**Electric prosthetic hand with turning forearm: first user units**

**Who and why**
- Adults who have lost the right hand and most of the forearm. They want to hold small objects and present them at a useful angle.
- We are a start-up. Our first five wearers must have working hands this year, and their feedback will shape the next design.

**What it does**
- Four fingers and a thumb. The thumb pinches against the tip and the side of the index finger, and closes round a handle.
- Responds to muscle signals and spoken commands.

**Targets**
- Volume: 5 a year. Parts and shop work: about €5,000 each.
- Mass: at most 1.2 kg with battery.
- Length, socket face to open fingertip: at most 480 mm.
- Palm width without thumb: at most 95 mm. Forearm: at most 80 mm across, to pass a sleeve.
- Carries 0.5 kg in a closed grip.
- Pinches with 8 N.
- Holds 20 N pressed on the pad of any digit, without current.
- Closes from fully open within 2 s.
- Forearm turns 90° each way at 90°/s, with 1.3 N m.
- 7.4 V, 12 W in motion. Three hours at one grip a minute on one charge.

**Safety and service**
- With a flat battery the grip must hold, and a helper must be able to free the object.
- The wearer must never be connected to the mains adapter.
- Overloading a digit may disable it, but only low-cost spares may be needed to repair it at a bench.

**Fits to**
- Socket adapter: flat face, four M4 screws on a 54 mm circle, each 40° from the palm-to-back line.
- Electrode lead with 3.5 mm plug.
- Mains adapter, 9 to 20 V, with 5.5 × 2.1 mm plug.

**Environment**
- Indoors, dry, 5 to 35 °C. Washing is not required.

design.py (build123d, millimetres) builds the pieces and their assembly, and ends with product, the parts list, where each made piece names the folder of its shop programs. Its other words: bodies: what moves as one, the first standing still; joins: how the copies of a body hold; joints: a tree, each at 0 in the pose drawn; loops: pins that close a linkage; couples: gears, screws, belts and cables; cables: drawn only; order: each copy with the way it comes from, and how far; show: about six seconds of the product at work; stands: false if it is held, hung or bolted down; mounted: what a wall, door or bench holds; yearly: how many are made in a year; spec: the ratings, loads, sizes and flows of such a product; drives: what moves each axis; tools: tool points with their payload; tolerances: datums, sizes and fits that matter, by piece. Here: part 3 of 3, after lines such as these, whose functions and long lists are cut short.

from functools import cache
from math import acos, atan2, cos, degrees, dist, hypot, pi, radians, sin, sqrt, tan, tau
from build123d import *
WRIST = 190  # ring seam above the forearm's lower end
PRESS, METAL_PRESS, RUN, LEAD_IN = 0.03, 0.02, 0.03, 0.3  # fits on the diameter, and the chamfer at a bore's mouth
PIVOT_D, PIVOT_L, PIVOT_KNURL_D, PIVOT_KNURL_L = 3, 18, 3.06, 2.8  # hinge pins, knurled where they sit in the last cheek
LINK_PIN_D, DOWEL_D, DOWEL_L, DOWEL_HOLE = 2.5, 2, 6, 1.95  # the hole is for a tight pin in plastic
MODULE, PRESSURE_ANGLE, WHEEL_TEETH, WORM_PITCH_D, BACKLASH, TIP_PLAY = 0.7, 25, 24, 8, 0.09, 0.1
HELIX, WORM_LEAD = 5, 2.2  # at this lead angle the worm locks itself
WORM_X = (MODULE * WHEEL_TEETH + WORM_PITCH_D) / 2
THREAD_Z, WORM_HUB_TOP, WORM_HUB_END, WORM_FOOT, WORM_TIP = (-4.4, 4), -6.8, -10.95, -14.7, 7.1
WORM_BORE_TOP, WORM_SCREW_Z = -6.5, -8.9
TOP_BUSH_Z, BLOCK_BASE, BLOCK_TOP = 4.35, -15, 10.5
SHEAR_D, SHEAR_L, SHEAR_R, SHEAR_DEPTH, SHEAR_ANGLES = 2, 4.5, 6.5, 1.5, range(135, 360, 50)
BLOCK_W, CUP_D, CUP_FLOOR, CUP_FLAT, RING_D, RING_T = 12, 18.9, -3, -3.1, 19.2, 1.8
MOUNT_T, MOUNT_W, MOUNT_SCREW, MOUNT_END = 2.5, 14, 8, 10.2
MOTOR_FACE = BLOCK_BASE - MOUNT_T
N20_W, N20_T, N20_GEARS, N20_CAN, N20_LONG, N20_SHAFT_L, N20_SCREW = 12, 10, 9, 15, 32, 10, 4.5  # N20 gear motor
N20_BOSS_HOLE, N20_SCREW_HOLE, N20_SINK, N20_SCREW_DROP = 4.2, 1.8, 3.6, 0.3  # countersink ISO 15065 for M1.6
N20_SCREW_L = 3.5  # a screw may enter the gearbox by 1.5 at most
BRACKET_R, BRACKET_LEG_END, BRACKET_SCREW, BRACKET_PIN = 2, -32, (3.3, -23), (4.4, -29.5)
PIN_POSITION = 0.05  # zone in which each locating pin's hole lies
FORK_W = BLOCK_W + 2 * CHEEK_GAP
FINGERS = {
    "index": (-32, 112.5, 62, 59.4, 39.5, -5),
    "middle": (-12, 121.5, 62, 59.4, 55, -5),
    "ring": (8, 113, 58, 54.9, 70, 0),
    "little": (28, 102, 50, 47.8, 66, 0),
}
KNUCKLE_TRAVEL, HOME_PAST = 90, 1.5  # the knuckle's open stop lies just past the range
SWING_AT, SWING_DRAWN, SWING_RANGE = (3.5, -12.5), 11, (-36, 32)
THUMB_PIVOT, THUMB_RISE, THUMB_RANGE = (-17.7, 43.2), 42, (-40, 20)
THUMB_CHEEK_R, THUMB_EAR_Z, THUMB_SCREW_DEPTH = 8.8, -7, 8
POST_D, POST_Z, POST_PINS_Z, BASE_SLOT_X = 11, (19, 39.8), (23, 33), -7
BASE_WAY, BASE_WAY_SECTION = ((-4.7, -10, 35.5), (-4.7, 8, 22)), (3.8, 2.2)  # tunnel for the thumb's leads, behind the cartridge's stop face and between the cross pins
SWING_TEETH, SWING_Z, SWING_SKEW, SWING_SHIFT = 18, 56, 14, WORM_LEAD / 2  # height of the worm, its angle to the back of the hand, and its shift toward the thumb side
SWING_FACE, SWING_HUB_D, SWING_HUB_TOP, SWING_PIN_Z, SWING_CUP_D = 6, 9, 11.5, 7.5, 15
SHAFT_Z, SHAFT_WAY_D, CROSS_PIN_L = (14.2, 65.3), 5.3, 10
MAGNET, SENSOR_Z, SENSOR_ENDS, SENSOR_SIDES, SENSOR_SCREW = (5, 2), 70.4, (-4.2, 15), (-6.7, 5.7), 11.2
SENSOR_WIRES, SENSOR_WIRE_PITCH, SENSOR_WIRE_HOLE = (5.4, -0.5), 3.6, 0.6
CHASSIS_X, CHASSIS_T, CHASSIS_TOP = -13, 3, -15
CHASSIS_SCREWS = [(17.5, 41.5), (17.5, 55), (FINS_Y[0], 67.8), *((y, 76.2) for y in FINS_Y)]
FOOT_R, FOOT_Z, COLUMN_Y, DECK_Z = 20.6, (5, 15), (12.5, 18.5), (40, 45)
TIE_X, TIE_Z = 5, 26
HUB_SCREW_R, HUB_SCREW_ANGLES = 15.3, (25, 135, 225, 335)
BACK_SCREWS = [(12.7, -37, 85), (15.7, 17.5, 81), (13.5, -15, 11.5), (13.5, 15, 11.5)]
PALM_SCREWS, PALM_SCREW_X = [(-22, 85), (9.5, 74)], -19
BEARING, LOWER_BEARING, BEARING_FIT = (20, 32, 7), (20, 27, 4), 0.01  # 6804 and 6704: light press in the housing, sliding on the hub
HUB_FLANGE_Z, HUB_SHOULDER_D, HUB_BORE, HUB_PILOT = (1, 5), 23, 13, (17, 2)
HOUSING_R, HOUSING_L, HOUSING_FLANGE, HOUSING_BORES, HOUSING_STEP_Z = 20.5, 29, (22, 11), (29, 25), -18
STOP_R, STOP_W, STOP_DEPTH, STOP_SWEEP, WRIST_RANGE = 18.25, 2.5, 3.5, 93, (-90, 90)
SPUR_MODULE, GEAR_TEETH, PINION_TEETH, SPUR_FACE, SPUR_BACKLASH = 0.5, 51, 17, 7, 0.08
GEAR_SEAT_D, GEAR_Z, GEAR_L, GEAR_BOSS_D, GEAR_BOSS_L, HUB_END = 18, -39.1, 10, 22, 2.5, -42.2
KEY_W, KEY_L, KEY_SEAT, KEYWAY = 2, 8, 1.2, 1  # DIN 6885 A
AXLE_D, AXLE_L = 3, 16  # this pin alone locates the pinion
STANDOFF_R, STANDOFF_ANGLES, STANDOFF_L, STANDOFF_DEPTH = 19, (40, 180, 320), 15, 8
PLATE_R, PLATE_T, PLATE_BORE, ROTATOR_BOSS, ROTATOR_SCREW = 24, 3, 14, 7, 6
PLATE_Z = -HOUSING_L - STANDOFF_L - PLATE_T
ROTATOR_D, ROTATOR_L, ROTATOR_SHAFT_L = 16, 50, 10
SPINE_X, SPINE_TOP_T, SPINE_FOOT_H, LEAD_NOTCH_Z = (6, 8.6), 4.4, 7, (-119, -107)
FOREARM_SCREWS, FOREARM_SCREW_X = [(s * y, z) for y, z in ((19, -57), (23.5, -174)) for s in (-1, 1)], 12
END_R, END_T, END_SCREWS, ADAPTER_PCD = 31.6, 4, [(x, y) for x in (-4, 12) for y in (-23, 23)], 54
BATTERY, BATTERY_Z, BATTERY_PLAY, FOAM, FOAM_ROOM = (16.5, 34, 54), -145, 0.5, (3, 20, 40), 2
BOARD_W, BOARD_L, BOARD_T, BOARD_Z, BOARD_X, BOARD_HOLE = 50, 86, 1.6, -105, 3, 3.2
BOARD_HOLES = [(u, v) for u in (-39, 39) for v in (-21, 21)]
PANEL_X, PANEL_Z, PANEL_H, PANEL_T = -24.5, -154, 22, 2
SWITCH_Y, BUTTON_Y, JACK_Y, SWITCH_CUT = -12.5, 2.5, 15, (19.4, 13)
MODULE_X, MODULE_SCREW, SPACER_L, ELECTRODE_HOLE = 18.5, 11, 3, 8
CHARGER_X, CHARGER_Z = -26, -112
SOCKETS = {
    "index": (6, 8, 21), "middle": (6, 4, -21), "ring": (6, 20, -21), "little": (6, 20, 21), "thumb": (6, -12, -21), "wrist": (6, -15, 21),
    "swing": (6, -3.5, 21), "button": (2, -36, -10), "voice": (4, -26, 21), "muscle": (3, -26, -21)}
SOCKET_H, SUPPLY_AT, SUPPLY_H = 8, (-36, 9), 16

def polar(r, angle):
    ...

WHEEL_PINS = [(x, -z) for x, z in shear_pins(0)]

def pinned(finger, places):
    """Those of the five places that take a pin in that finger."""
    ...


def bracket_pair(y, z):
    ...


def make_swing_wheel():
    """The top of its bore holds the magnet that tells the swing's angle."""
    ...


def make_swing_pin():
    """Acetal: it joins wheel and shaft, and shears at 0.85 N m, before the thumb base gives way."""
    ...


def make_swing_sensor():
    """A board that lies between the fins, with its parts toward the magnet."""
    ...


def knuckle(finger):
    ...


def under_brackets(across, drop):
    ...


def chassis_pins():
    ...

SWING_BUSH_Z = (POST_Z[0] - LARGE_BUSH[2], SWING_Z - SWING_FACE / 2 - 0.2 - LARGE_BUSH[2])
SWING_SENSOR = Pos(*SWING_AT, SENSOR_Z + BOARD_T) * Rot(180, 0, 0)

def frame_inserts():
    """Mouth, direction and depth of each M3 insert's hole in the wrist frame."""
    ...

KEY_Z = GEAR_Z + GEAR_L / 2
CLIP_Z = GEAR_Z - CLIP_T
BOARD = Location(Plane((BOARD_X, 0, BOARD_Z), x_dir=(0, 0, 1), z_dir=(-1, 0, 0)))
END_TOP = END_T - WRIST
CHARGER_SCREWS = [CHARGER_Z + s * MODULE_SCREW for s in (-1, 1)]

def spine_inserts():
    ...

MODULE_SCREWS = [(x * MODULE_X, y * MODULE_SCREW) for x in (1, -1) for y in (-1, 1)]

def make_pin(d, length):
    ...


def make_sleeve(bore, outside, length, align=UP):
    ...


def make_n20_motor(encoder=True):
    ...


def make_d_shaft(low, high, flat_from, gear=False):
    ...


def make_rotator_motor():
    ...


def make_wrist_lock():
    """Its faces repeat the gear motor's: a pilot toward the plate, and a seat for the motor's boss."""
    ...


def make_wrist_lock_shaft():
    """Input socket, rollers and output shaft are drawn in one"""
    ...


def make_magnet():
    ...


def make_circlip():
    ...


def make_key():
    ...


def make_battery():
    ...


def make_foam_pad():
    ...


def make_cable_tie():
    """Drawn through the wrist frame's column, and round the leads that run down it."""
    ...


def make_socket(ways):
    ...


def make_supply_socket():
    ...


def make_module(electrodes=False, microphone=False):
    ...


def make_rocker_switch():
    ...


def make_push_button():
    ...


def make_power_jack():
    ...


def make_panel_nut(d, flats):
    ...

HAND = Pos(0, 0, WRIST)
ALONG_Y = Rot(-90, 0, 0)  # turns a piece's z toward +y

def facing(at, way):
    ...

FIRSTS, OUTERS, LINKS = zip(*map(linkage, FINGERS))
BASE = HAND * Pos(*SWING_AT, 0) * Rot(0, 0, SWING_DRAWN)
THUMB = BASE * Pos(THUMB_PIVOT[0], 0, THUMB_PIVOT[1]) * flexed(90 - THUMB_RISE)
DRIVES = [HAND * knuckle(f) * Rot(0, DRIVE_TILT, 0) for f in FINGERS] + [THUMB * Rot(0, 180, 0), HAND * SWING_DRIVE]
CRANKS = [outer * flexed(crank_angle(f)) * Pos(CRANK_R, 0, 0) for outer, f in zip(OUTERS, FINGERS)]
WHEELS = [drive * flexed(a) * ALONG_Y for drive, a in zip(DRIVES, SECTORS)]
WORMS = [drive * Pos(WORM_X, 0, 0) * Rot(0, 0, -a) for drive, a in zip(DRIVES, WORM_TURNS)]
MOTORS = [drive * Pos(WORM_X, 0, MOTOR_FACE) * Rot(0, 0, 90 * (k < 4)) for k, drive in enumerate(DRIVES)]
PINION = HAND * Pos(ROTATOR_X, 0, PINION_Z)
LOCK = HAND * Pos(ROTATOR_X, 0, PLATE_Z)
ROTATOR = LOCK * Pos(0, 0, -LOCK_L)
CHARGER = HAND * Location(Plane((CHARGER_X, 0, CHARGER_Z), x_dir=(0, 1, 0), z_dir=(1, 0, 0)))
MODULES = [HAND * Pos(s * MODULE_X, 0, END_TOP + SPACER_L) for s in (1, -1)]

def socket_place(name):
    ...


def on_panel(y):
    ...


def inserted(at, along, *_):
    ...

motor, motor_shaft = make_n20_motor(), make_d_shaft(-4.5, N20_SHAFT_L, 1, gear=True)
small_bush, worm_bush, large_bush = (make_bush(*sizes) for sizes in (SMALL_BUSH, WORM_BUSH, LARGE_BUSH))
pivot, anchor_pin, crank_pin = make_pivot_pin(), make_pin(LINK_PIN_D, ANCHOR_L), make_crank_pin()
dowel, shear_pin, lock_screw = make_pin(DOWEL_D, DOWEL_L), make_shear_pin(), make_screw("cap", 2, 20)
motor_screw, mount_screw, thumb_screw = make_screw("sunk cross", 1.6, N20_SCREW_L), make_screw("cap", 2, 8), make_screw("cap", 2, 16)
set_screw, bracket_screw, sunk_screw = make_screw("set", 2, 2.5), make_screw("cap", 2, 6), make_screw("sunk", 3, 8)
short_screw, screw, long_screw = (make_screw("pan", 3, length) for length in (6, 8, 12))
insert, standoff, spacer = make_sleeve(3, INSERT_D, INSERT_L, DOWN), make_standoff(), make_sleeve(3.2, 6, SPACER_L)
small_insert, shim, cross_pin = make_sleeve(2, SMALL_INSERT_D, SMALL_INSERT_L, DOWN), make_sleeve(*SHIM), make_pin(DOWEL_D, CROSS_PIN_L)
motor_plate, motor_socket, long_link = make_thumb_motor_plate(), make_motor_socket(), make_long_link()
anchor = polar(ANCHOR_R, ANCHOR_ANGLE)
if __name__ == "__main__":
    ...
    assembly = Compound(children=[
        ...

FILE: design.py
        BASE * Pos(0, 0, SWING_Z) * make_swing_wheel(),  # Swing wheel-1
        *[place * motor for place in MOTORS[:4]],  # Knuckle motor
        *[place * Pos(0, 0, MOTOR_FACE) * motor_shaft for place in WORMS[:4]],  # Knuckle motor shaft
        MOTORS[4] * motor,  # Thumb motor-1
        WORMS[4] * Pos(0, 0, MOTOR_FACE) * motor_shaft,  # Thumb motor shaft-1
        MOTORS[5] * make_n20_motor(encoder=False),  # Swing motor-1
        WORMS[5] * Pos(0, 0, MOTOR_FACE) * motor_shaft,  # Swing motor shaft-1
        BASE * Pos(0, 0, SWING_Z + SWING_HUB_TOP) * make_magnet(),  # Swing magnet-1
        HAND * SWING_SENSOR * make_swing_sensor(),  # Swing sensor-1
        ROTATOR * make_rotator_motor(),  # Rotator motor-1
        ROTATOR * Rot(0, 0, -90) * make_d_shaft(-4, ROTATOR_SHAFT_L, 2),  # Rotator motor shaft-1
        LOCK * make_wrist_lock(),  # Wrist lock-1
        LOCK * Rot(0, 0, -90) * make_wrist_lock_shaft(),  # Wrist lock shaft-1
        HAND * Pos(0, 0, -BEARING[2]) * make_sleeve(BEARING[0], 23.8, BEARING[2]),  # Wrist bearing inner ring-1
        HAND * Pos(0, 0, -BEARING[2]) * make_sleeve(23.9, *BEARING[1:]),  # Wrist bearing outer ring-1
        HAND * Pos(0, 0, -HOUSING_L) * make_sleeve(LOWER_BEARING[0], 22.6, LOWER_BEARING[2]),  # Lower bearing inner ring-1
        HAND * Pos(0, 0, -HOUSING_L) * make_sleeve(22.7, *LOWER_BEARING[1:]),  # Lower bearing outer ring-1
        PINION * make_pin(AXLE_D, AXLE_L),  # Pinion axle-1
        HAND * Pos(0, 0, CLIP_Z + 0.1) * Rot(0, 0, -45) * make_circlip(),  # Circlip-1
        HAND * Pos((GEAR_SEAT_D - RUN) / 2 - KEY_SEAT, 0, KEY_Z) * Rot(0, 90, 0) * make_key(),  # Key-1
        *[HAND * Pos(*polar(STANDOFF_R, a), -HOUSING_L) * Rot(0, 0, a) * Rot(180, 0, 0) * standoff for a in STANDOFF_ANGLES],  # Standoff
        *[drive * Pos(WORM_X, 0, TOP_BUSH_Z) * small_bush for drive in DRIVES],  # Small bush
        *[drive * Pos(0, -BLOCK_W / 2, 0) * ALONG_Y * small_bush for drive in DRIVES[:5]],  # Small bush
        *[drive * Pos(WORM_X, 0, BLOCK_BASE) * worm_bush for drive in DRIVES],  # Worm bush
        *[HAND * Pos(*SWING_AT, z) * large_bush for z in SWING_BUSH_Z],  # Large bush
        *[place * Pos(0, 0, THREAD_Z[1]) * shim for place in WORMS],  # Worm shim
        *[drive * Pos(0, -PIVOT_L / 2, 0) * ALONG_Y * pivot for drive in DRIVES[:5]],  # Pivot pin
        *[place * Pos(0, -PIVOT_L / 2, 0) * ALONG_Y * pivot for place in OUTERS],  # Pivot pin
        *[drive * Pos(anchor[0], -BLOCK_W / 2, anchor[1]) * ALONG_Y * anchor_pin for drive in DRIVES[:4]],  # Anchor pin
        *[place * Pos(0, -BLOCK_W / 2, 0) * ALONG_Y * crank_pin for place in CRANKS],  # Crank pin
        *[place * Pos(*at, FORK_W / 2 - SHEAR_DEPTH) * shear_pin for finger, place in zip(FINGERS, WHEELS) for at in pinned(finger, WHEEL_PINS)],  # Shear pin
        *[WHEELS[4] * Pos(*at, FORK_W / 2 - SHEAR_DEPTH) * shear_pin for at in WHEEL_PINS[::2]],  # Shear pin
        HAND * Pos(-STOP_R, 0, HUB_FLANGE_Z[1] - 8) * make_pin(DOWEL_D, 8),  # Stop pin-1
        *[BASE * Pos(-CROSS_PIN_L / 2, 0, z) * Rot(0, 90, 0) * cross_pin for z in POST_PINS_Z],  # Cross pin
        BASE * Pos(-CROSS_PIN_L / 2, 0, SWING_Z + SWING_PIN_Z) * Rot(0, 90, 0) * make_swing_pin(),  # Swing pin-1
        *[HAND * place * Pos(0, 0, CHASSIS_T - DOWEL_L) * dowel for place in chassis_pins()],  # Locating pin
        *[place * Pos(s * N20_SCREW, 0, MOUNT_T - N20_SCREW_DROP) * motor_screw for place in MOTORS for s in (-1, 1)],  # Motor screw, thread lock
        *[drive * Pos(WORM_X + s * MOUNT_SCREW, 0, MOTOR_FACE) * Rot(180, 0, 0) * mount_screw for drive in DRIVES[:4] for s in (-1, 1)],  # Mount screw
        *[LOCK * Pos(0, s * ROTATOR_SCREW, PLATE_T) * lock_screw for s in (-1, 1)],  # Rotator screw
        *[DRIVES[5] * Pos(WORM_X, s * MOUNT_SCREW, MOTOR_FACE) * Rot(180, 0, 0) * mount_screw for s in (-1, 1)],  # Mount screw
        *[DRIVES[4] * Pos(WORM_X, s * MOUNT_SCREW, THUMB_EAR_Z) * thumb_screw for s in (-1, 1)],  # Thumb screw
        *[DRIVES[4] * Pos(WORM_X, s * MOUNT_SCREW, MOTOR_FACE) * small_insert for s in (-1, 1)],  # Thumb insert
        *[DRIVES[5] * Pos(WORM_X, s * MOUNT_SCREW, BLOCK_BASE) * Rot(180, 0, 0) * small_insert for s in (-1, 1)],  # Thumb insert
        *[place * Pos(0, 3.5, WORM_SCREW_Z) * ALONG_Y * set_screw for place in WORMS],  # Worm set screw, thread lock
        *[HAND * place * Pos(0, 0, CHASSIS_T) * bracket_screw for place in under_brackets(*BRACKET_SCREW)],  # Bracket screw, thread lock
        *[facing((*polar(HUB_SCREW_R, a), HUB_FLANGE_Z[0] + 0.04), (0, 0, -1)) * sunk_screw for a in HUB_SCREW_ANGLES],  # Countersunk screw
        *[facing((*at, 0.04 - WRIST), (0, 0, -1)) * sunk_screw for at in END_SCREWS],  # Countersunk screw
        *[facing((PALM_SCREW_X, y, z), (-1, 0, 0)) * short_screw for y, z in PALM_SCREWS],  # Short screw
        *[HAND * BOARD * Pos(*at, BOARD_T) * short_screw for at in BOARD_HOLES],  # Short screw
        *[facing(at, (1, 0, 0)) * short_screw for at in BACK_SCREWS],  # Short screw
        *[CHARGER * Pos(0, s * MODULE_SCREW, 1.6) * short_screw for s in (-1, 1)],  # Short screw
        HAND * SWING_SENSOR * Pos(SENSOR_SCREW, 0, 0) * Rot(180, 0, 0) * short_screw,  # Short screw-13
        *[facing((CHASSIS_X - CHASSIS_T, y, z), (-1, 0, 0)) * screw for y, z in CHASSIS_SCREWS],  # Screw
        *[HAND * Pos(*at, END_TOP + SPACER_L + 1.6) * screw for at in MODULE_SCREWS],  # Screw
        *[facing((*polar(STANDOFF_R, a), PLATE_Z - SPINE_TOP_T), (0, 0, -1)) * long_screw for a in STANDOFF_ANGLES],  # Long screw
        *[facing((FOREARM_SCREW_X, y, z), (1, 0, 0)) * long_screw for y, z in FOREARM_SCREWS],  # Long screw
        *[inserted(*place) * insert for place in frame_inserts() + spine_inserts()],  # Insert
        *[facing((SPINE_X[0], y, z), (1, 0, 0)) * insert for y, z in FOREARM_SCREWS],  # Insert
        *[facing((CHARGER_X, 0, z), (1, 0, 0)) * insert for z in CHARGER_SCREWS],  # Insert
        *[HAND * Pos(*at, END_TOP) * spacer for at in MODULE_SCREWS],  # Spacer
        HAND * Pos(SPINE_X[1] + BATTERY[0] / 2, 0, BATTERY_Z) * make_battery(),  # Battery-1
        HAND * Pos(SPINE_X[1] + BATTERY[0], 0, BATTERY_Z) * make_foam_pad(),  # Foam pad-1
        HAND * make_cable_tie(),  # Cable tie-1
        MODULES[0] * make_module(microphone=True),  # Voice module-1
        MODULES[1] * make_module(electrodes=True),  # Muscle sensor-1
        CHARGER * make_module(),  # Charger-1
        on_panel(SWITCH_Y) * make_rocker_switch(),  # Main switch-1
        on_panel(BUTTON_Y) * make_push_button(),  # Open button-1
        on_panel(BUTTON_Y) * make_panel_nut(7, 10),  # Button nut-1
        on_panel(JACK_Y) * make_power_jack(),  # Power jack-1
        on_panel(JACK_Y) * Pos(0, 0, -PANEL_T - 1.8) * make_panel_nut(8, 10),  # Jack nut-1
        *[socket_place(name) * motor_socket for name, v in SOCKETS.items() if v[0] == 6],  # Motor socket
        socket_place("voice") * make_socket(4),  # Four way socket-1
        socket_place("muscle") * make_socket(3),  # Three way socket-1
        socket_place("button") * make_socket(2),  # Two way socket-1
        HAND * BOARD * Pos(*SUPPLY_AT, BOARD_T) * Rot(0, 0, 90) * make_supply_socket(),  # Supply socket-1
    ])

# ---------------------------------------------------------------- product

def spot(place, x=0, y=0, z=0):
    return [round(v, 4) for v in (place * Pos(x, y, z)).position]


def way(place, x=0, y=0, z=0):
    return [round(b - a, 6) for a, b in zip(place.position, (place * Pos(x, y, z)).position)]


def copies(name, *numbers):
    return [f"{name}-{n}" for n in numbers]


def made(folder, material, finish, **more):
    return {"folder": folder, "material": material, "finish": finish, **more}


def unit(name, material, finish, grams=None, **more):
    return {"bought": name, "material": material, "finish": finish, **({"grams": grams} if grams else {}), **more}


def thread(d, start, along, length, male=False):
    return {"male": male, "d": d, "pitch": {1.6: 0.35, 2: 0.4, 3: 0.5, 4: 0.7, 7: 0.75, 8: 1}[d], "from": list(start), "to": [a + b * length for a, b in zip(start, along)]}


def put(names, along=None, travel=20, **more):
    return {"put": [names] if isinstance(names, str) else names, **({"from": along, "travel": travel} if along else {}), **more}


def fingers_to(*angles):
    return {finger: angle - FINGERS[finger][4] for finger, angle in zip(FINGERS, angles)}


def group(name, *steps):
    return {"group": name, "steps": list(steps)}


X, Y, Z, NX, NY, NZ = [1, 0, 0], [0, 1, 0], [0, 0, 1], [-1, 0, 0], [0, -1, 0], [0, 0, -1]
ABS, WHITE, ALLOY, SHEET, BRASS, NYLON = "ABS", "white plastic", "aluminium 6061-T6", "aluminium 5052-H32", "brass C360", "PA6"
STEEL_SHEET, CASE_STEEL, BAR_STEEL, BRONZE, ACETAL = "structural steel S355", "case-hardening steel 16MnCr5", "steel C45", "phosphor bronze", "acetal (POM)"
WORM_SCREW, MOTOR_SCREW, LEG_SCREW = (f"{name} screw, thread lock" for name in ("Worm set", "Motor", "Bracket"))
FINGER_MOTOR = "N20 micro metal gear motor 6 V, 150:1, 210 rpm, stall 0.24 N m at 1.6 A, with magnetic encoder and suppression capacitor"
THUMB_MOTOR = "N20 micro metal gear motor 6 V, 210:1, 150 rpm, stall 0.29 N m at 1.6 A, with magnetic encoder and suppression capacitor"
SWING_MOTOR = "N20 micro metal gear motor 6 V, 100:1, 310 rpm, stall 0.17 N m at 1.6 A, with suppression capacitor"
LOWER_BALL_BEARING = "thin-section ball bearing 6704-2RS, 20 x 27 x 4"
WRIST_MOTOR = "planetary gear motor 16 mm, 6 V, 45 rpm, 0.3 N m, with magnetic encoder and suppression capacitor"
WRIST_LOCK = "two-way no-back roller clutch 16 mm, 3 mm D socket and shaft, output locks by itself and holds 0.8 N m"
OPEN_BUTTON = "panel push button M7, momentary, 1 A"
N20_THREADS = [thread(1.6, (s * N20_SCREW, 0, 0), NZ, 1.5) for s in (-1, 1)]

PIECES = {
    "Palm shell": made("palm_shell", ABS, WHITE),
    "Back shell": made("back_shell", ABS, WHITE),
    "Forearm palm shell": made("forearm_palm_shell", ABS, WHITE),
    "Forearm back shell": made("forearm_back_shell", ABS, WHITE),
    "Forearm frame": made("forearm_frame", ABS, WHITE),
    "Wrist frame": made("wrist_frame", ABS, WHITE),
    "Long finger segment": made("long_first_segment", ABS, WHITE),
    "Ring finger segment": made("ring_first_segment", ABS, WHITE),
    "Little finger segment": made("little_first_segment", ABS, WHITE),
    "Index tip": made("index_outer_piece", ABS, WHITE),
    "Finger tip": made("outer_piece", ABS, WHITE),
    "Little finger tip": made("little_outer_piece", ABS, WHITE),
    "Thumb": made("thumb", ABS, WHITE),
    "Thumb cartridge": made("thumb_cartridge", ABS, WHITE),
    "Thumb base": made("thumb_base", ABS, WHITE),
    "Gear block": made("gear_block", NYLON, WHITE),
    **{f"{size.title()} link": made(f"{size}_link", SHEET, "white paint") for size in ("long", "ring", "little")},  # the eyes are hard anodised, free of paint, and greased
    "Wheel ring": made("wheel_ring", ACETAL, WHITE),
    "Shear pin": made("shear_pin", ACETAL, WHITE),
    "Crank pin": made("crank_pin", ACETAL, WHITE),
    "Swing pin": made("swing_pin", ACETAL, WHITE),
    "Worm": made("worm", CASE_STEEL, "steel"),
    "Worm wheel": made("worm_wheel", BRONZE, "bronze"),  # each wheel's cup is packed with PTFE grease, NLGI 2
    "Swing wheel": made("swing_wheel", BRONZE, "bronze"),
    "Swing shaft": made("swing_shaft", "stainless steel 303", "steel"),
    "Motor bracket": made("motor_bracket", STEEL_SHEET, "zinc steel"),
    "Thumb motor plate": made("thumb_motor_plate", SHEET, "aluminium"),
    "Chassis": made("chassis", SHEET, "aluminium"),
    "Rotator plate": made("rotator_plate", SHEET, "aluminium"),
    "End plate": made("end_plate", SHEET, "aluminium"),
    "Wrist hub": made("wrist_hub", ALLOY, "aluminium"),
    "Bearing housing": made("bearing_housing", ALLOY, "aluminium"),
    "Wrist gear": made("wrist_gear", BRASS, "brass"),
    "Wrist pinion": made("wrist_pinion", BRASS, "brass"),
    "Coupling ring": made("coupling_ring", BRONZE, "bronze"),  # half-hard sheet; its slots and the pinion's bore get PTFE grease, NLGI 2
    "Coupling hub": made("coupling_hub", BAR_STEEL, "blackened steel"),
    "Control board": made("control_board", "FR4", "green plastic"),
    "Swing sensor": made("swing_sensor", "FR4", "green plastic"),
    "Knuckle motor": unit(FINGER_MOTOR, "steel", "steel", 11, threads=N20_THREADS),
    "Knuckle motor shaft": unit(FINGER_MOTOR, "steel", "steel", 1),
    "Thumb motor": unit(THUMB_MOTOR, "steel", "steel", 11, threads=N20_THREADS),
    "Thumb motor shaft": unit(THUMB_MOTOR, "steel", "steel", 1),
    "Swing motor": unit(SWING_MOTOR, "steel", "steel", 9, threads=N20_THREADS),
    "Swing motor shaft": unit(SWING_MOTOR, "steel", "steel", 1),
    "Swing magnet": unit("neodymium disc magnet 5 x 2, magnetised across its diameter", "steel", "chrome", 0.3),
    "Rotator motor": unit(WRIST_MOTOR, "steel", "steel", 44, threads=[thread(2, (0, s * ROTATOR_SCREW, 0), NZ, 4) for s in (-1, 1)]),
    "Rotator motor shaft": unit(WRIST_MOTOR, "steel", "steel", 1),
    "Wrist lock": unit(WRIST_LOCK, "steel", "steel", 13),
    "Wrist lock shaft": unit(WRIST_LOCK, "steel", "steel", 3),
    "Wrist bearing inner ring": {"bought": "BEARING 6804"},
    "Wrist bearing outer ring": {"bought": "BEARING 6804"},
    "Lower bearing inner ring": unit(LOWER_BALL_BEARING, "steel", "steel", 2.5),
    "Lower bearing outer ring": unit(LOWER_BALL_BEARING, "steel", "steel", 3.5),
    "Pinion axle": unit("hardened dowel pin 3 m6 x 16, steel, ISO 8734", "steel", "steel"),
    "Circlip": unit("shaft circlip DIN 471 18 x 1.2, groove 17 x 1.3", "spring steel", "blackened steel"),
    "Key": unit("parallel key DIN6885 A 2 x 2 x 8, steel C45", "steel", "steel"),
    "Standoff": unit("male-female hexagon standoff M3 x 15 + 6, 5.5 across flats, brass", "brass", "brass",
                     threads=[thread(3, (0, 0, -0.75), NZ, 5.25, male=True), thread(3, (0, 0, STANDOFF_L), NZ, 6)]),
    "Small bush": unit("sintered bronze bush 3 x 6 x 3", "bronze", "bronze"),
    "Worm bush": unit("sintered bronze bush 6 x 10 x 4", "bronze", "bronze"),
    "Large bush": unit("sintered bronze bush 5 x 9 x 5", "bronze", "bronze"),
    "Worm shim": unit("shim ring DIN 988 3 x 6 x 0.3, selected from 0.1 to 0.5", "steel", "steel"),
    "Pivot pin": unit("hinge pin 3 x 18, one end knurled, stainless steel", "stainless steel 304", "steel"),
    "Anchor pin": {"bought": "ISO2338 2.5x10"},
    "Locating pin": {"bought": "ISO2338 2x6"},
    "Cross pin": unit("grooved pin DIN 1473 2 x 10", "steel", "steel"),  # its grooves are not drawn
    "Stop pin": unit("hardened dowel pin 2 m6 x 8, steel, ISO 8734", "steel", "steel"),
    MOTOR_SCREW: unit("countersunk precision screw M1.6 x 3.5, head to ISO 7046", "steel", "steel", threads=[thread(1.6, (0, 0, -0.7), NZ, N20_SCREW_L - 0.7, male=True)]),
    "Mount screw": {"bought": "ISO4762 M2x8"},
    "Rotator screw": {"bought": "ISO4762 M2x20"},
    "Thumb screw": {"bought": "ISO4762 M2x16"},
    "Thumb insert": {"bought": "INSERT M2x6"},
    WORM_SCREW: {"bought": "ISO4026 M2x2.5"},
    LEG_SCREW: {"bought": "ISO4762 M2x6"},
    "Countersunk screw": {"bought": "ISO10642 M3x8"},
    "Short screw": {"bought": "ISO7045 M3x6"},
    "Screw": {"bought": "ISO7045 M3x8"},
    "Long screw": {"bought": "ISO7045 M3x12"},
    "Insert": {"bought": "INSERT M3x4"},
    "Cable liner": unit("PTFE tube 12 x 13, 54 long", "PTFE", WHITE),
    "Spacer": unit("round spacer M3 x 3, bore 3.2, outside 6, nylon", "nylon", WHITE),
    "Battery": unit("lithium polymer pack 2S 7.4 V 1.3 Ah 8 A, with protection circuit, balancer, thermistor and keyed plug", "plastic", "blue plastic", 66),
    "Foam pad": unit("self-adhesive foam pad 20 x 40 x 3", "foam", "black rubber"),
    "Cable tie": unit("cable tie 2.5 x 100, nylon, 80 N", "nylon", WHITE, 0.3, flexible=True),
    "Voice module": unit("voice recognition module 5 V with microphone, serial output", "FR4", "blue paint", 4),
    "Muscle sensor": unit("muscle signal (EMG) amplifier module 3.3 V with 3.5 mm electrode jack", "FR4", "red paint", 4),
    "Charger": unit("2S lithium charger module, 9 to 20 V in, 8.4 V 0.6 A out, with input fuse and reverse blocking", "FR4", "green plastic", 4),
    "Main switch": unit("rectangular rocker switch 21 x 15, cut-out 19.2 x 13, 2-pole changeover, 10 A", "plastic", "black plastic", 5),
    "Open button": unit(OPEN_BUTTON, "steel", "steel", 3, threads=[thread(7, (0, 0, -PANEL_T), Z, 5, male=True)]),
    "Button nut": unit("panel nut M7 x 0.75", "steel", "steel", threads=[thread(7, (0, 0, 0), Z, 1.8)]),
    "Power jack": {"bought": "JACK 5.5x2.1"},
    "Jack nut": unit("panel nut M8 x 1", "steel", "steel", threads=[thread(8, (0, 0, 0), Z, 1.8)]),
    **{name: unit(f"JST PH socket B{ways}B-PH-K with plug PHR-{ways}, 2 A", "nylon", WHITE, 0.1 * ways)
       for name, ways in (("Four way socket", 4), ("Three way socket", 3), ("Two way socket", 2))},
    "Motor socket": unit("Hirose DF11 keyed socket DF11-6DP-2DSA with plug DF11-6DS-2C, 2 A", "nylon", "black plastic", 0.5),
    "Supply socket": unit("JST VH socket B2P-VH with plug VHR-2N, 10 A", "nylon", WHITE, 1),
}

DIGITS = dict(enumerate(FINGERS, 1))
SEGMENTS = {1: "Long finger segment-1", 2: "Long finger segment-2", 3: "Ring finger segment-1", 4: "Little finger segment-1", 5: "Thumb base-1"}
TIPS = {1: "Index tip-1", 2: "Finger tip-1", 3: "Finger tip-2", 4: "Little finger tip-1"}
STRUTS = {1: "Long link-1", 2: "Long link-2", 3: "Ring link-1", 4: "Little link-1"}
CASES = {**{k: f"Gear block-{k}" for k in DIGITS}, 5: "Thumb cartridge-1", 6: "Wrist frame-1"}
MOUNTS = {**{k: f"Motor bracket-{k}" for k in DIGITS}, 5: "Thumb motor plate-1", 6: "Thumb motor plate-2"}
GEAR_MOTORS = {**{k: [f"Knuckle motor-{k}", f"Knuckle motor shaft-{k}"] for k in DIGITS}, 5: ["Thumb motor-1", "Thumb motor shaft-1"], 6: ["Swing motor-1", "Swing motor shaft-1"]}
BOARD_SOCKETS = copies("Motor socket", *range(1, 8)) + ["Four way socket-1", "Three way socket-1", "Two way socket-1", "Supply socket-1"]


def drive_case(k):
    return [CASES[k], MOUNTS[k], GEAR_MOTORS[k][0], f"Worm bush-{k}", f"Small bush-{k}", *copies(MOTOR_SCREW, 2 * k - 1, 2 * k)]


def wheel_bearings(k):
    return [f"Wheel ring-{k}", f"Small bush-{k + 6}"]


def worm_set(k):
    return [f"Worm-{k}", f"Worm shim-{k}", f"{WORM_SCREW}-{k}", GEAR_MOTORS[k][1]]


def wheel_pins(k):
    counts = [len(pinned(finger, WHEEL_PINS)) for finger in FINGERS] + [len(WHEEL_PINS[::2])]
    return copies("Shear pin", *range(sum(counts[:k - 1]) + 1, sum(counts[:k]) + 1))


def wheel_set(k):
    return [SEGMENTS[k], f"Worm wheel-{k}", f"Pivot pin-{k}", *wheel_pins(k)]


BODIES = {
    "forearm": ["Forearm frame-1"],
    "hand": ["Wrist hub-1", "Cable liner-1", "Wrist gear-1", "Key-1", "Circlip-1", "Stop pin-1", "Wrist bearing inner ring-1", "Lower bearing inner ring-1", "Chassis-1", "Palm shell-1", "Back shell-1",
             *drive_case(6), "Swing sensor-1", *copies("Large bush", 1, 2), *copies("Thumb insert", 3, 4), *(c for k in DIGITS for c in drive_case(k) + wheel_bearings(k)),
             *copies("Anchor pin", *DIGITS), *copies("Mount screw", *range(1, 11)), *copies("Locating pin", *range(1, 11)), "Cable tie-1", *copies(LEG_SCREW, *range(1, 9)),
             *copies("Countersunk screw", 1, 2, 3, 4), *copies("Short screw", 1, 2, 7, 8, 9, 10, 13), *copies("Screw", *range(1, 6)), *copies("Insert", *range(1, 15))],
    "pinion": ["Wrist pinion-1", "Coupling ring-1", "Coupling hub-1", "Wrist lock shaft-1", "Rotator motor shaft-1"],
    "thumb base": [*wheel_set(5), "Swing shaft-1", "Swing wheel-1", "Swing magnet-1", *copies("Cross pin", 1, 2), "Swing pin-1"],
    "swing worm": worm_set(6),
    "thumb": ["Thumb-1", *drive_case(5), *wheel_bearings(5), *copies("Thumb screw", 1, 2), *copies("Thumb insert", 1, 2)],
    "thumb worm": worm_set(5),
}
JOINS = [["Foam pad-1", "Battery-1", "glue"], ["Swing magnet-1", "Swing wheel-1", "glue"], ["Cable tie-1", "Wrist frame-1", "tie"],
         ["Main switch-1", "Forearm palm shell-1", "snap"], ["Circlip-1", "Wrist hub-1", "snap"], ["Swing pin-1", "Swing wheel-1", "press"],
         *([c, "Wrist hub-1", "press"] for c in ("Stop pin-1", "Cable liner-1")),
         *([c, "Bearing housing-1", "press"] for c in ("Wrist bearing outer ring-1", "Lower bearing outer ring-1", "Pinion axle-1")),
         *([c, "Thumb base-1", "press"] for c in copies("Cross pin", 1, 2)), *([c, "Thumb-1", "press"] for c in copies("Thumb insert", 1, 2)),
         *([c, "Wrist frame-1", "press"] for c in copies("Large bush", 1, 2) + copies("Thumb insert", 3, 4)),
         *([c, "Chassis-1", "press"] for c in copies("Locating pin", *range(1, 11))),
         *([f"Insert-{k}", "Wrist frame-1" if k < 15 else "Forearm frame-1" if k < 23 else "Forearm palm shell-1", "press"] for k in range(1, 29)),
         *([f"Small bush-{k}", case, "press"] for k, case in CASES.items()),
         *([socket, "Control board-1", "solder"] for socket in BOARD_SOCKETS)]
for k in SEGMENTS:
    JOINS += [[c, CASES[k], "press"] for c in wheel_bearings(k)] + [[c, SEGMENTS[k], "press"] for c in wheel_set(k)[2:]]
    JOINS += [[c, f"Worm wheel-{k}", "press"] for c in wheel_pins(k)]

THUMB_CLEAR = {"thumb": -30}
# The palm's recess lets the thumb close fully between -16 and 10 degrees of swing; to 16 at -24 and at 14 (the side pinch on the index), to 4 at -36, to 12 at 20, and to -6 at 32.
JOINTS = [
    {"name": "wrist", "type": "hinge", "on": "forearm", "moves": "hand", "at": spot(HAND), "axis": Z, "range": WRIST_RANGE},
    {"name": "pinion", "type": "hinge", "on": "forearm", "moves": "pinion", "at": spot(PINION), "axis": Z, "holds_by": ["Wrist lock-1", "Wrist lock shaft-1"]},
    {"name": "thumb swing", "type": "hinge", "on": "hand", "moves": "thumb base", "at": spot(BASE, z=POST_Z[0]), "axis": Z, "range": SWING_RANGE, "after": {**fingers_to(0, 0, 0, 0), "thumb": -6}},
    {"name": "swing worm", "type": "hinge", "on": "hand", "moves": "swing worm", "at": spot(WORMS[5]), "axis": way(WORMS[5], z=1)},
    {"name": "thumb", "type": "hinge", "on": "thumb base", "moves": "thumb", "at": spot(THUMB), "axis": way(THUMB, y=1), "range": THUMB_RANGE, "after": fingers_to(0, 0)},
    {"name": "thumb worm", "type": "hinge", "on": "thumb", "moves": "thumb worm", "at": spot(WORMS[4]), "axis": way(WORMS[4], z=1)}]
COUPLES = [{"follows": "pinion", "drive": "wrist", "ratio": -GEAR_TEETH / PINION_TEETH, "between": ["Wrist pinion-1", "Wrist gear-1"]},
           {"follows": "swing worm", "drive": "thumb swing", "ratio": SWING_TEETH, "between": ["Worm-6", "Swing wheel-1"]},
           {"follows": "thumb worm", "drive": "thumb", "ratio": -WHEEL_TEETH, "between": ["Worm-5", "Worm wheel-5"]}]
# A worm stage passes on 27 % of its motor's work; each peak is the torque at the bridge's current limit
MOTOR_DRIVES = [{"joint": "wrist", "by": ["Rotator motor-1", "Rotator motor shaft-1"], "rated": 0.85, "peak": 1.3, "speed": 90, "brake": True},
                {"joint": "thumb swing", "by": GEAR_MOTORS[6], "rated": 0.24, "peak": 0.5, "speed": 100},
                {"joint": "thumb", "by": GEAR_MOTORS[5], "rated": 0.55, "peak": 1.4, "speed": 35}]
LOOPS = []
for k, finger in DIGITS.items():
    drawn, most_open = FINGERS[finger][4:]
    BODIES |= {finger: [*wheel_set(k), f"Pivot pin-{k + 5}"], f"{finger} tip": [TIPS[k], f"Crank pin-{k}"], f"{finger} link": [STRUTS[k]], f"{finger} worm": worm_set(k)}
    JOINS += [[f"Pivot pin-{k + 5}", SEGMENTS[k], "press"], [f"Crank pin-{k}", TIPS[k], "press"], [f"Anchor pin-{k}", CASES[k], "press"]]
    JOINTS += [
        {"name": finger, "type": "hinge", "on": "hand", "moves": finger, "at": spot(FIRSTS[k - 1]), "axis": NY, "range": [most_open - drawn, most_open + KNUCKLE_TRAVEL - drawn],
         "after": THUMB_CLEAR},
        {"name": f"{finger} tip", "type": "hinge", "on": finger, "moves": f"{finger} tip", "at": spot(OUTERS[k - 1]), "axis": NY},
        {"name": f"{finger} link", "type": "hinge", "on": "hand", "moves": f"{finger} link", "at": spot(LINKS[k - 1]), "axis": NY},
        {"name": f"{finger} worm", "type": "hinge", "on": "hand", "moves": f"{finger} worm", "at": spot(WORMS[k - 1]), "axis": way(WORMS[k - 1], z=1)}]
    LOOPS.append({"between": [f"{finger} link", f"{finger} tip"], "at": spot(CRANKS[k - 1]), "axis": NY})
    COUPLES.append({"follows": f"{finger} worm", "drive": finger, "ratio": -WHEEL_TEETH, "between": [f"Worm-{k}", f"Worm wheel-{k}"]})
    MOTOR_DRIVES.append({"joint": finger, "by": GEAR_MOTORS[k], "rated": 0.45, "peak": 1.2, "speed": 50})


def motor_steps(k):
    """The motor on its mount, with the worm on its shaft."""
    up, down = way(DRIVES[k - 1], z=1), way(DRIVES[k - 1], z=-1)
    return [put(MOUNTS[k]), put(GEAR_MOTORS[k], down, 40), put(copies(MOTOR_SCREW, 2 * k - 1, 2 * k), up, 12), put(f"Worm bush-{k}", up, 12),
            put(f"Worm-{k}", up, 12), put(f"{WORM_SCREW}-{k}", way(WORMS[k - 1], y=1), 6), put(f"Worm shim-{k}", up, 6)]


def drive_steps(k):
    """The case takes its bushes, wheel and ring, and is then wound onto the worm."""
    up, down, left, right = (way(DRIVES[k - 1], **v) for v in ({"z": 1}, {"z": -1}, {"y": -1}, {"y": 1}))
    return [group(f"case {k}", put(CASES[k]), put(f"Small bush-{k}", down, 25), put(f"Small bush-{k + 6}", left, 6), put(f"Worm wheel-{k}", right, 12), put(f"Wheel ring-{k}", right, 5)),
            group(f"drive {k}", *motor_steps(k), put(f"@case {k}", up, 25, lead=WORM_LEAD, at=spot(WORMS[k - 1])))]

def finger_steps(k):
    first, link = FIRSTS[k - 1], STRUTS[k]
    return [*drive_steps(k),
            group(f"tip {k}", put(TIPS[k]), put(link, way(LINKS[k - 1], x=-1), 20), put(f"Crank pin-{k}", Y, 15)),
            group(f"finger {k}", put(f"@drive {k}"), put(copies("Mount screw", 2 * k - 1, 2 * k), way(DRIVES[k - 1], z=-1), 40),
                  put(f"@tip {k}", way(LINKS[k - 1], x=1), 20), put(f"Anchor pin-{k}", NY, 12),
                  put(SEGMENTS[k], way(first, x=1), 40), put(copies("Pivot pin", k, k + 5), Y, 20), put(wheel_pins(k), Y, 8))]


THUMB_UP, THUMB_SIDE, SWING_OUT = way(DRIVES[4], z=1), way(THUMB, y=1), way(DRIVES[5], z=-1)
ORDER = [
    *(step for k in DIGITS for step in finger_steps(k)),
    *drive_steps(5),
    group("thumb", put("Thumb-1"), put(copies("Thumb insert", 1, 2), THUMB_UP, 20), put("@drive 5", THUMB_UP, 50), put(copies("Thumb screw", 1, 2), THUMB_UP, 25),
          put("Thumb base-1", way(BASE, x=1, z=-0.5), 30), put("Pivot pin-5", THUMB_SIDE, 20), put(wheel_pins(5), THUMB_SIDE, 12)),
    group("swing motor", *motor_steps(6)),
    group("swing wheel", put("Swing wheel-1"), put("Swing magnet-1", Z, 4)),
    group("hub", put("Wrist hub-1"), put("Stop pin-1", NZ, 8), put("Cable liner-1", Z, 56)),
    group("fingers", put("Chassis-1"), *(put(copies("Locating pin", 2 * k - 1, 2 * k), way(knuckle(DIGITS[k]), x=1), 5) for k in DIGITS), put(copies("Locating pin", 9, 10), X, 5),
          *(step for k in DIGITS for step in (put(f"@finger {k}", path=[way(knuckle(DIGITS[k]), x=4), [0, 0, 75]]), put(copies(LEG_SCREW, 2 * k - 1, 2 * k), way(knuckle(DIGITS[k]), x=-1), 7)))),
    group("hand", put("Wrist frame-1"), put(copies("Insert", 1, 2, 3, 4), NZ, 6), put(copies("Insert", *range(5, 10)), NX, 6), put(copies("Insert", 10, 11, 12, 13), X, 10), put("Insert-14", Z, 10),
          put(copies("Thumb insert", 3, 4), SWING_OUT, 8), put("Large bush-1", Z, 55), put("Large bush-2", Z, 35), put("Small bush-6", SWING_OUT, 25), put("@swing wheel", Z, 30),
          put("@swing motor", SWING_OUT, 30, lead=WORM_LEAD, at=spot(WORMS[5])), put(copies("Mount screw", 9, 10), SWING_OUT, 35), put("Swing sensor-1", Z, 12), put("Short screw-13", Z, 10),
          put("@fingers", NX, 60), put(copies("Screw", *range(1, 6)), NX, 10), put("Palm shell-1", path=[[-24, 0, 0], [0, 0, -200]]), put("Short screw-1", NX, 10),
          put("Short screw-2", path=[[-15, 0, 0], [0, 0, -80]]),
          put("@thumb", way(BASE, x=-1), 40), put("Swing shaft-1", NZ, 68), put([*copies("Cross pin", 1, 2), "Swing pin-1"], way(BASE, x=1), 28),
          put("@hub", NZ, 10), put(copies("Countersunk screw", 1, 2, 3, 4), NZ, 12), put("Cable tie-1", in_place="tied"),
          put("Back shell-1", X, 30), put(copies("Short screw", 7, 8, 9, 10), X, 15)),
    group("rotator", put("Rotator plate-1"), put(["Wrist lock-1", "Wrist lock shaft-1"], NZ, 15), put(["Rotator motor-1", "Rotator motor shaft-1"], NZ, 15), put(copies("Rotator screw", 1, 2), Z, 22)),
    group("wrist", put("Bearing housing-1"), put("Pinion axle-1", NZ, 10), put(["Wrist bearing outer ring-1", "Wrist bearing inner ring-1"], Z, 10),
          put(["Lower bearing outer ring-1", "Lower bearing inner ring-1"], NZ, 15),
          put("@hand", Z, 45), put("Key-1", path=[[1.5, 0, 0], [0, 0, -15]]), put("Wrist gear-1", NZ, 15), put("Circlip-1", NZ, 5), put(copies("Standoff", 1, 2, 3), NZ, 10),
          put("Wrist pinion-1", NZ, 15), put("Coupling ring-1", NZ, 10), put("Coupling hub-1", NZ, 10), put("@rotator", NZ, 15)),
    group("board", put("Control board-1"), put(BOARD_SOCKETS, NX, 10)),
    group("end", put("End plate-1"), put(copies("Spacer", 1, 2, 3, 4), Z, 5), put(["Voice module-1", "Muscle sensor-1"], Z, 10), put(copies("Screw", 6, 7, 8, 9), Z, 10)),
    group("panel", put("Forearm palm shell-1"), put(copies("Insert", *range(23, 29)), X, 6), put("Charger-1", X, 10), put(copies("Short screw", 11, 12), X, 10),
          put(["Main switch-1", "Power jack-1"], NX, 22), put("Open button-1", X, 15), put("Button nut-1", NX, 10), put("Jack nut-1", X, 12)),
    put("Forearm frame-1"), put(copies("Insert", 15, 16, 17, 18), NX, 6), put(copies("Insert", 19, 20, 21, 22), NZ, 6),
    put("@wrist", Z, 55), put(copies("Long screw", 1, 2, 3), NZ, 15), put("@board", NX, 10), put(copies("Short screw", 3, 4, 5, 6), NX, 8),
    put("@end", NZ, 15), put(copies("Countersunk screw", 5, 6, 7, 8), NZ, 10), put("Battery-1", X, 20), put("Foam pad-1", X, 5),
    put("@panel", NX, 45), put("Forearm back shell-1", X, 35), put(copies("Long screw", 4, 5, 6, 7), X, 25),
]


def on(body, place, *points):
    """Points of a lead on one body; three more numbers give its direction there."""
    return [(body, Vector(spot(place, *p[:3])), Vector(way(place, *p[3:])) if p[3:] else None) for p in points]


def lead(d, colour, *runs, cores=1):
    points = [p for run in runs for p in run]
    through = []
    for k, (body, at, along) in enumerate(points):
        along = along or (at - points[k - 1][1]).normalized() + (points[k + 1][1] - at).normalized()
        through.append([body, [round(v, 2) for v in at], [round(v, 3) for v in along.normalized()]])
    return {"d": d, "finish": f"{colour} plastic", "cores": cores, "through": through}


def hand(*points):
    return on("hand", HAND, *points)


def arm(*points):
    return on("forearm", HAND, *points)


def encoder(k, y, x=0):
    return on("hand", DRIVES[k - 1], (WORM_X + x, y, MOTOR_FACE - N20_GEARS - N20_CAN - 3, *NZ))


def wrist_way(upper, lower):
    """Down the hub's bore, where the leads are free to twist."""
    return hand((*upper, 8, *NZ)) + arm((*lower, PLATE_Z, *NZ))


def plug(name, pin=0):
    return on("forearm", socket_place(name), (pin, 0, SOCKET_H, *NZ))


def supply_plug(pin):
    return on("forearm", HAND * BOARD, (SUPPLY_AT[0], SUPPLY_AT[1] + pin, BOARD_T + SUPPLY_H, *NZ))


def thumb_lead(colour, s):
    top, bottom = map(Vector, BASE_WAY)
    run = (bottom - top).normalized()
    beside = Vector(0, -run.Z, run.Y) * 0.85 * s
    return lead(1.6, colour,
                on("thumb", THUMB, (-7, s * 4.5, 43.5, *NZ), (-7, s * 4.5, 33.5, *NZ), (-4.4, s * 3.8, 26), (-3.4, s * 2.4 - 0.6, 19.5), (0.4, s - 2.2, 13.2), (6.4 + s, -7.9, 10.7 + s / 4), (7.4 + s, -11.2, 4.6)),
                on("thumb base", BASE, (-7 + s / 2, -14, 41 + s), *((*(end + beside), *run) for end in (top, bottom))),
                hand((-1.6 + s, -2.6 + s, 0, *NZ)), arm((-1 + s, -4.1, PLATE_Z, *NZ), (-10 + s, -9, -63), (-20 + s, -12, -82), (-19 + s, -17, -100), (-14, -21, -110 + s, *NZ)), plug("thumb", 1.5 * s), cores=3)


def tie_way(x, y):
    """Down the wrist frame's column, under the cable tie."""
    return hand((x, y, DECK_Z[0], *NZ), (x, y, TIE_Z, *NZ))


def switch_tag(throw, pole, *along):
    """A tag of the main switch: throw 1 runs the hand, 0 is the common one, -1 charges."""
    return on("forearm", on_panel(SWITCH_Y), (7 * throw, 3.5 * pole, -17, *along))


def charger_pad(y):
    return on("forearm", CHARGER, (y, -14, 1.2, *Y))


BATTERY_PLUG_Z = BATTERY_Z + BATTERY[2] / 2 + 2.6
# Supply rails
#   7.4 V, 2 A running and 6.5 A if all seven motors stall at once: battery (8 A) - main switch (the stop: it cuts every drive) - supply socket - 7 A fuse - motor rail.
#   8.4 V, 0.6 A: power jack - charger - main switch - battery. The switch puts both of the battery's poles either on the board or on the charger,
#     so the electrodes never meet a mains adapter, and the jack's pin is dead.
#   5 V, 2 A: step-down converter on the board, for the voice module and the 3.3 V regulator.
#   3.3 V, 0.2 A: linear regulator on the board, for the controller, the six encoders, the swing sensor and the muscle sensor.
# Six cores join each motor and its encoder to the board (the thumb's in two leads of three): index and little to bridge U3, middle and ring to U4, thumb and wrist to U5.
# The swing motor's two cores go to bridge U6, and its sensor's three to the controller U7, in one plug.
# The bridges pulse the 6 V motors, and limit the digits to 1.25 A, the swing to 1 A and the wrist to 0.75 A. A stalled motor is cut off after 0.3 s.
# No axis needs current to hold: the worms keep the grip, and the no-back clutch locks the wrist against 2.4 N m.
# In a pinch the thumb is set first and stands as the post, so the finger's 8 N is all that either takes. Each encoder takes its zero from a stall at the joint's stop, at half current.
# The voice module has its serial line, and the muscle sensor and the open button their inputs, straight to the controller.
# Each motor's lead has its own colour, and those of the hand go through the hub with their plugs on; the panel's leads lie in loops, so that its shell lifts 70 mm before they are unplugged.
CABLES = [
    lead(2.6, "grey", encoder(1, 4.2, 3.6), hand((-8.6, -22, 59), (-10.4, -14, 60), (-10.4, -4, 60), (-7, 6, 54)), tie_way(-5.5, 11), hand((-3.8, 5.2, 17)), wrist_way((-3.3, 2.8), (-2.7, 3)),
         arm((-10, 7, -64), (-17, 14, -78), (-16, 19.5, -89, *NZ)), plug("index"), cores=6),
    lead(2.6, "white", encoder(2, 4.2, 3.6), hand((-6.6, -7.4, 64.5), (-7.2, -2, 59.6), (-3.6, 7.6, 52)), tie_way(-2.8, 11), wrist_way((-0.9, 1.4), (-3.4, -0.4)),
         arm((-12, -3, -64), (-17, -13, -80), (-16, -19.5, -92, *NZ)), plug("middle"), cores=6),
    lead(2.6, "yellow", encoder(3, -4.2, 3.6), hand((-4.4, 4, 59), (-1, 8, 50)), tie_way(-0.1, 11), wrist_way((3.2, 2.4), (0.4, -1.2)),
         arm((-6, -8, -63), (-15.5, -19, -76, *NZ)), plug("ring"), cores=6),
    lead(2.6, "green", encoder(4, -5.2, 4), hand((-2.2, 20, 52.8), (-0.4, 13.4, 51.6), (1.4, 10.2, 46.5)), tie_way(2.1, 11), hand((0.8, 5.8, 17)), wrist_way((0.3, 4.2), (0.9, 3.9)),
         arm((-6, 10, -63), (-15.5, 19, -76, *NZ)), plug("little"), cores=6),
    thumb_lead("red", 1), thumb_lead("black", -1),
    *(lead(1, "orange", on("hand", MOTORS[5], (4 * s, -0.9, -N20_GEARS - N20_CAN - 1, *NY)), hand((3.8 + 3.4 * s, 28.4 + s * 0.6, 49.6), (3.6 + s, 19, 48.2), (0.6 + s, 9.6, 48)), tie_way(1.2 + 0.6 * s, 8.8),
           wrist_way((4.6, -0.6 + 0.6 * s), (4.2, 0.8 + 0.6 * s)), arm((-5, 4 + s, -62), (-19, 9 + s, -78), (-19.5, 16 + s, -95), (-15, 20.5 + s, -103)), plug("swing", 2 + s)) for s in (-1, 1)),
    lead(1.4, "violet", on("hand", HAND * SWING_SENSOR, (*SENSOR_WIRES, -0.7, *NX)), hand((0.6, -12, 73.2, *NX), (-4, -12, 68), (-6, -6, 61.4), (-6, 1, 58.6), (-3, 6.4, 50)), tie_way(-2.2, 8.6),
         wrist_way((2.4, -2.2), (3.2, -2.6)), arm((-4, 1, -62), (-20, 6, -79), (-19.5, 13.5, -96), (-15, 19.5, -106)), plug("swing", -2), cores=3),
    lead(2.6, "brown", on("forearm", ROTATOR, (0, ROTATOR_D / 2, 3 - ROTATOR_L, *Y)), arm((15, 17, -109), (9.5, 24.5, -110), (1, 27.6, -109.5), (-8, 26.6, -108.5), (-14.5, 24, -114, *NZ)), plug("wrist"), cores=6),
    lead(1.6, "red", arm((14.3, -17, BATTERY_PLUG_Z, *NY), (8, -26, -114), (-2, -28, -109), (-13, -24, -94), (-22, -17, -98), (-22, -19, -126), (-13, -24, -148)), switch_tag(0, -1, *Y)),
    lead(1.6, "black", arm((19.4, -17, BATTERY_PLUG_Z, *NY), (16, -23.2, -113), (8, -27, -110.5), (-3, -27.6, -103), (-14, -22, -88), (-24, -13, -94), (-20, -11, -124), (-12, -4.6, -143), (-7.5, -4.4, -151)),
         switch_tag(0, 1, *NY)),
    *(lead(1.6, colour, switch_tag(1, s, *X), arm((-12.5, -14 + 2 * s, -135), (-16, -11 + 2 * s, -115), (-17, -1, -104 - 2 * s), (-18, 9 + 2 * s, -113), (-22, 9 + 2 * s, -134, *NZ)), supply_plug(2 * s))
      for colour, s in (("red", -1), ("black", 1))),
    lead(1.2, "red", switch_tag(-1, -1, *NY), arm((-12, -22, -159), (-17, -22, -150), (-20, -17, -138), (-24, -7.5, -132)), charger_pad(-6)),
    lead(1.2, "black", switch_tag(-1, 1, *Y), arm((-11, -4.4, -160), (-17, -4.2, -154), (-19.5, -3.6, -141), (-24, -3, -133)), charger_pad(-3.5)),
    *(lead(1.2, colour, on("forearm", on_panel(JACK_Y), (2 * s, 0, -13, *NZ)), arm((-7.5, 19, -152 + 2 * s), (-12.5, 22.5, -147 + s), (-21, 16 + s, -138), (-25, 7 + s, -132)), charger_pad(4.8 + 1.2 * s))
      for colour, s in (("red", -1), ("black", 1))),
    *(lead(1, "blue", on("forearm", on_panel(BUTTON_Y), (s * 2.2, s * 0.3, -17, 0, s, 0)), arm((-9, 2 + 2.4 * s, -148), (-10, 1 + s, -134), (-10.5, 2 + s, -116), (-11.5, -3, -109 + s), (-13, -7.5 - s, -117), (-13.5, -8.5 - s, -135, *NZ)),
           plug("button", s)) for s in (-1, 1)),
    lead(2, "grey", on("forearm", MODULES[0], (-8.5, 0, 1.2, *NX)), arm((1, 0, -181), (-7, 8, -174), (-12, 21, -158), (-15, 23, -140, *Z)), plug("voice"), cores=4),
    lead(2, "grey", on("forearm", MODULES[1], (8.5, -4, 1.2, *X)), arm((-4, -8, -178), (-1.6, -15.5, -166), (-1.6, -21.5, -155), (-9, -26, -152), (-15, -23, -140, *Z)), plug("muscle"), cores=3),
]


def pin_pattern(places, thickness):
    """Holes for locating pins, reamed through the hardened bushes of one jig."""
    return {"general": "ISO 2768-mK", "features": [{"at": spot(place, z=thickness / 2), "size": "H7", "position": PIN_POSITION} for place in places]}


product = {
    "name": "Myoelectric prosthetic robotic hand with wrist rotator",
    "yearly": 5,
    "pieces": PIECES,
    "bodies": BODIES,
    "joins": JOINS,
    "joints": JOINTS,
    "loops": LOOPS,
    "couples": COUPLES,
    "drives": MOTOR_DRIVES,
    "tools": [{"on": "Palm shell-1", "at": spot(HAND, -24, -5, 85), "payload_kg": 0.5}],
    "cables": CABLES,
    "order": ORDER,
    "show": [
        {"move": {**fingers_to(0, 0, 0, 0), "thumb": -30}, "seconds": 1},
        {"move": {"wrist": 70, "thumb swing": -25}, "seconds": 1},
        {"move": {**fingers_to(80, 80, 78, 80), "wrist": -40}, "seconds": 1.3},
        {"move": {**fingers_to(0, 0, 78, 80), "wrist": 0, "thumb swing": 20}, "seconds": 1.2},
        {"move": {"index": 0, "middle": 0, "ring": 0, "little": 0, "thumb swing": 0}, "seconds": 0.8},
        {"move": {"thumb": 0}, "seconds": 0.8}],
    "tolerances": {"Motor bracket": pin_pattern(bracket_pair(*BRACKET_PIN), MOUNT_T), "Chassis": pin_pattern(chassis_pins(), CHASSIS_T),
                   "together": [[piece, "Worm wheel"] for piece in ("Long finger segment", "Ring finger segment", "Little finger segment", "Thumb base")]},
    "stands": False,
    "mounted": ["End plate-1"],
    "spec": {"grams": 920, "volts": 7.4, "watts": 12,
             "loads": [{"on": "Index tip-1", "newtons": 20, "way": Z, "at": spot(OUTERS[0], -15, 0, 61)},  # what a locked digit holds; the motors pinch with 8 N
                       {"on": "Thumb-1", "newtons": 20, "way": way(THUMB, x=-1), "at": spot(THUMB, 4.5, 0, 102)},
                       {"joint": "thumb swing", "newton_metres": 0.65}, {"joint": "wrist", "newton_metres": 1.3}]},
}
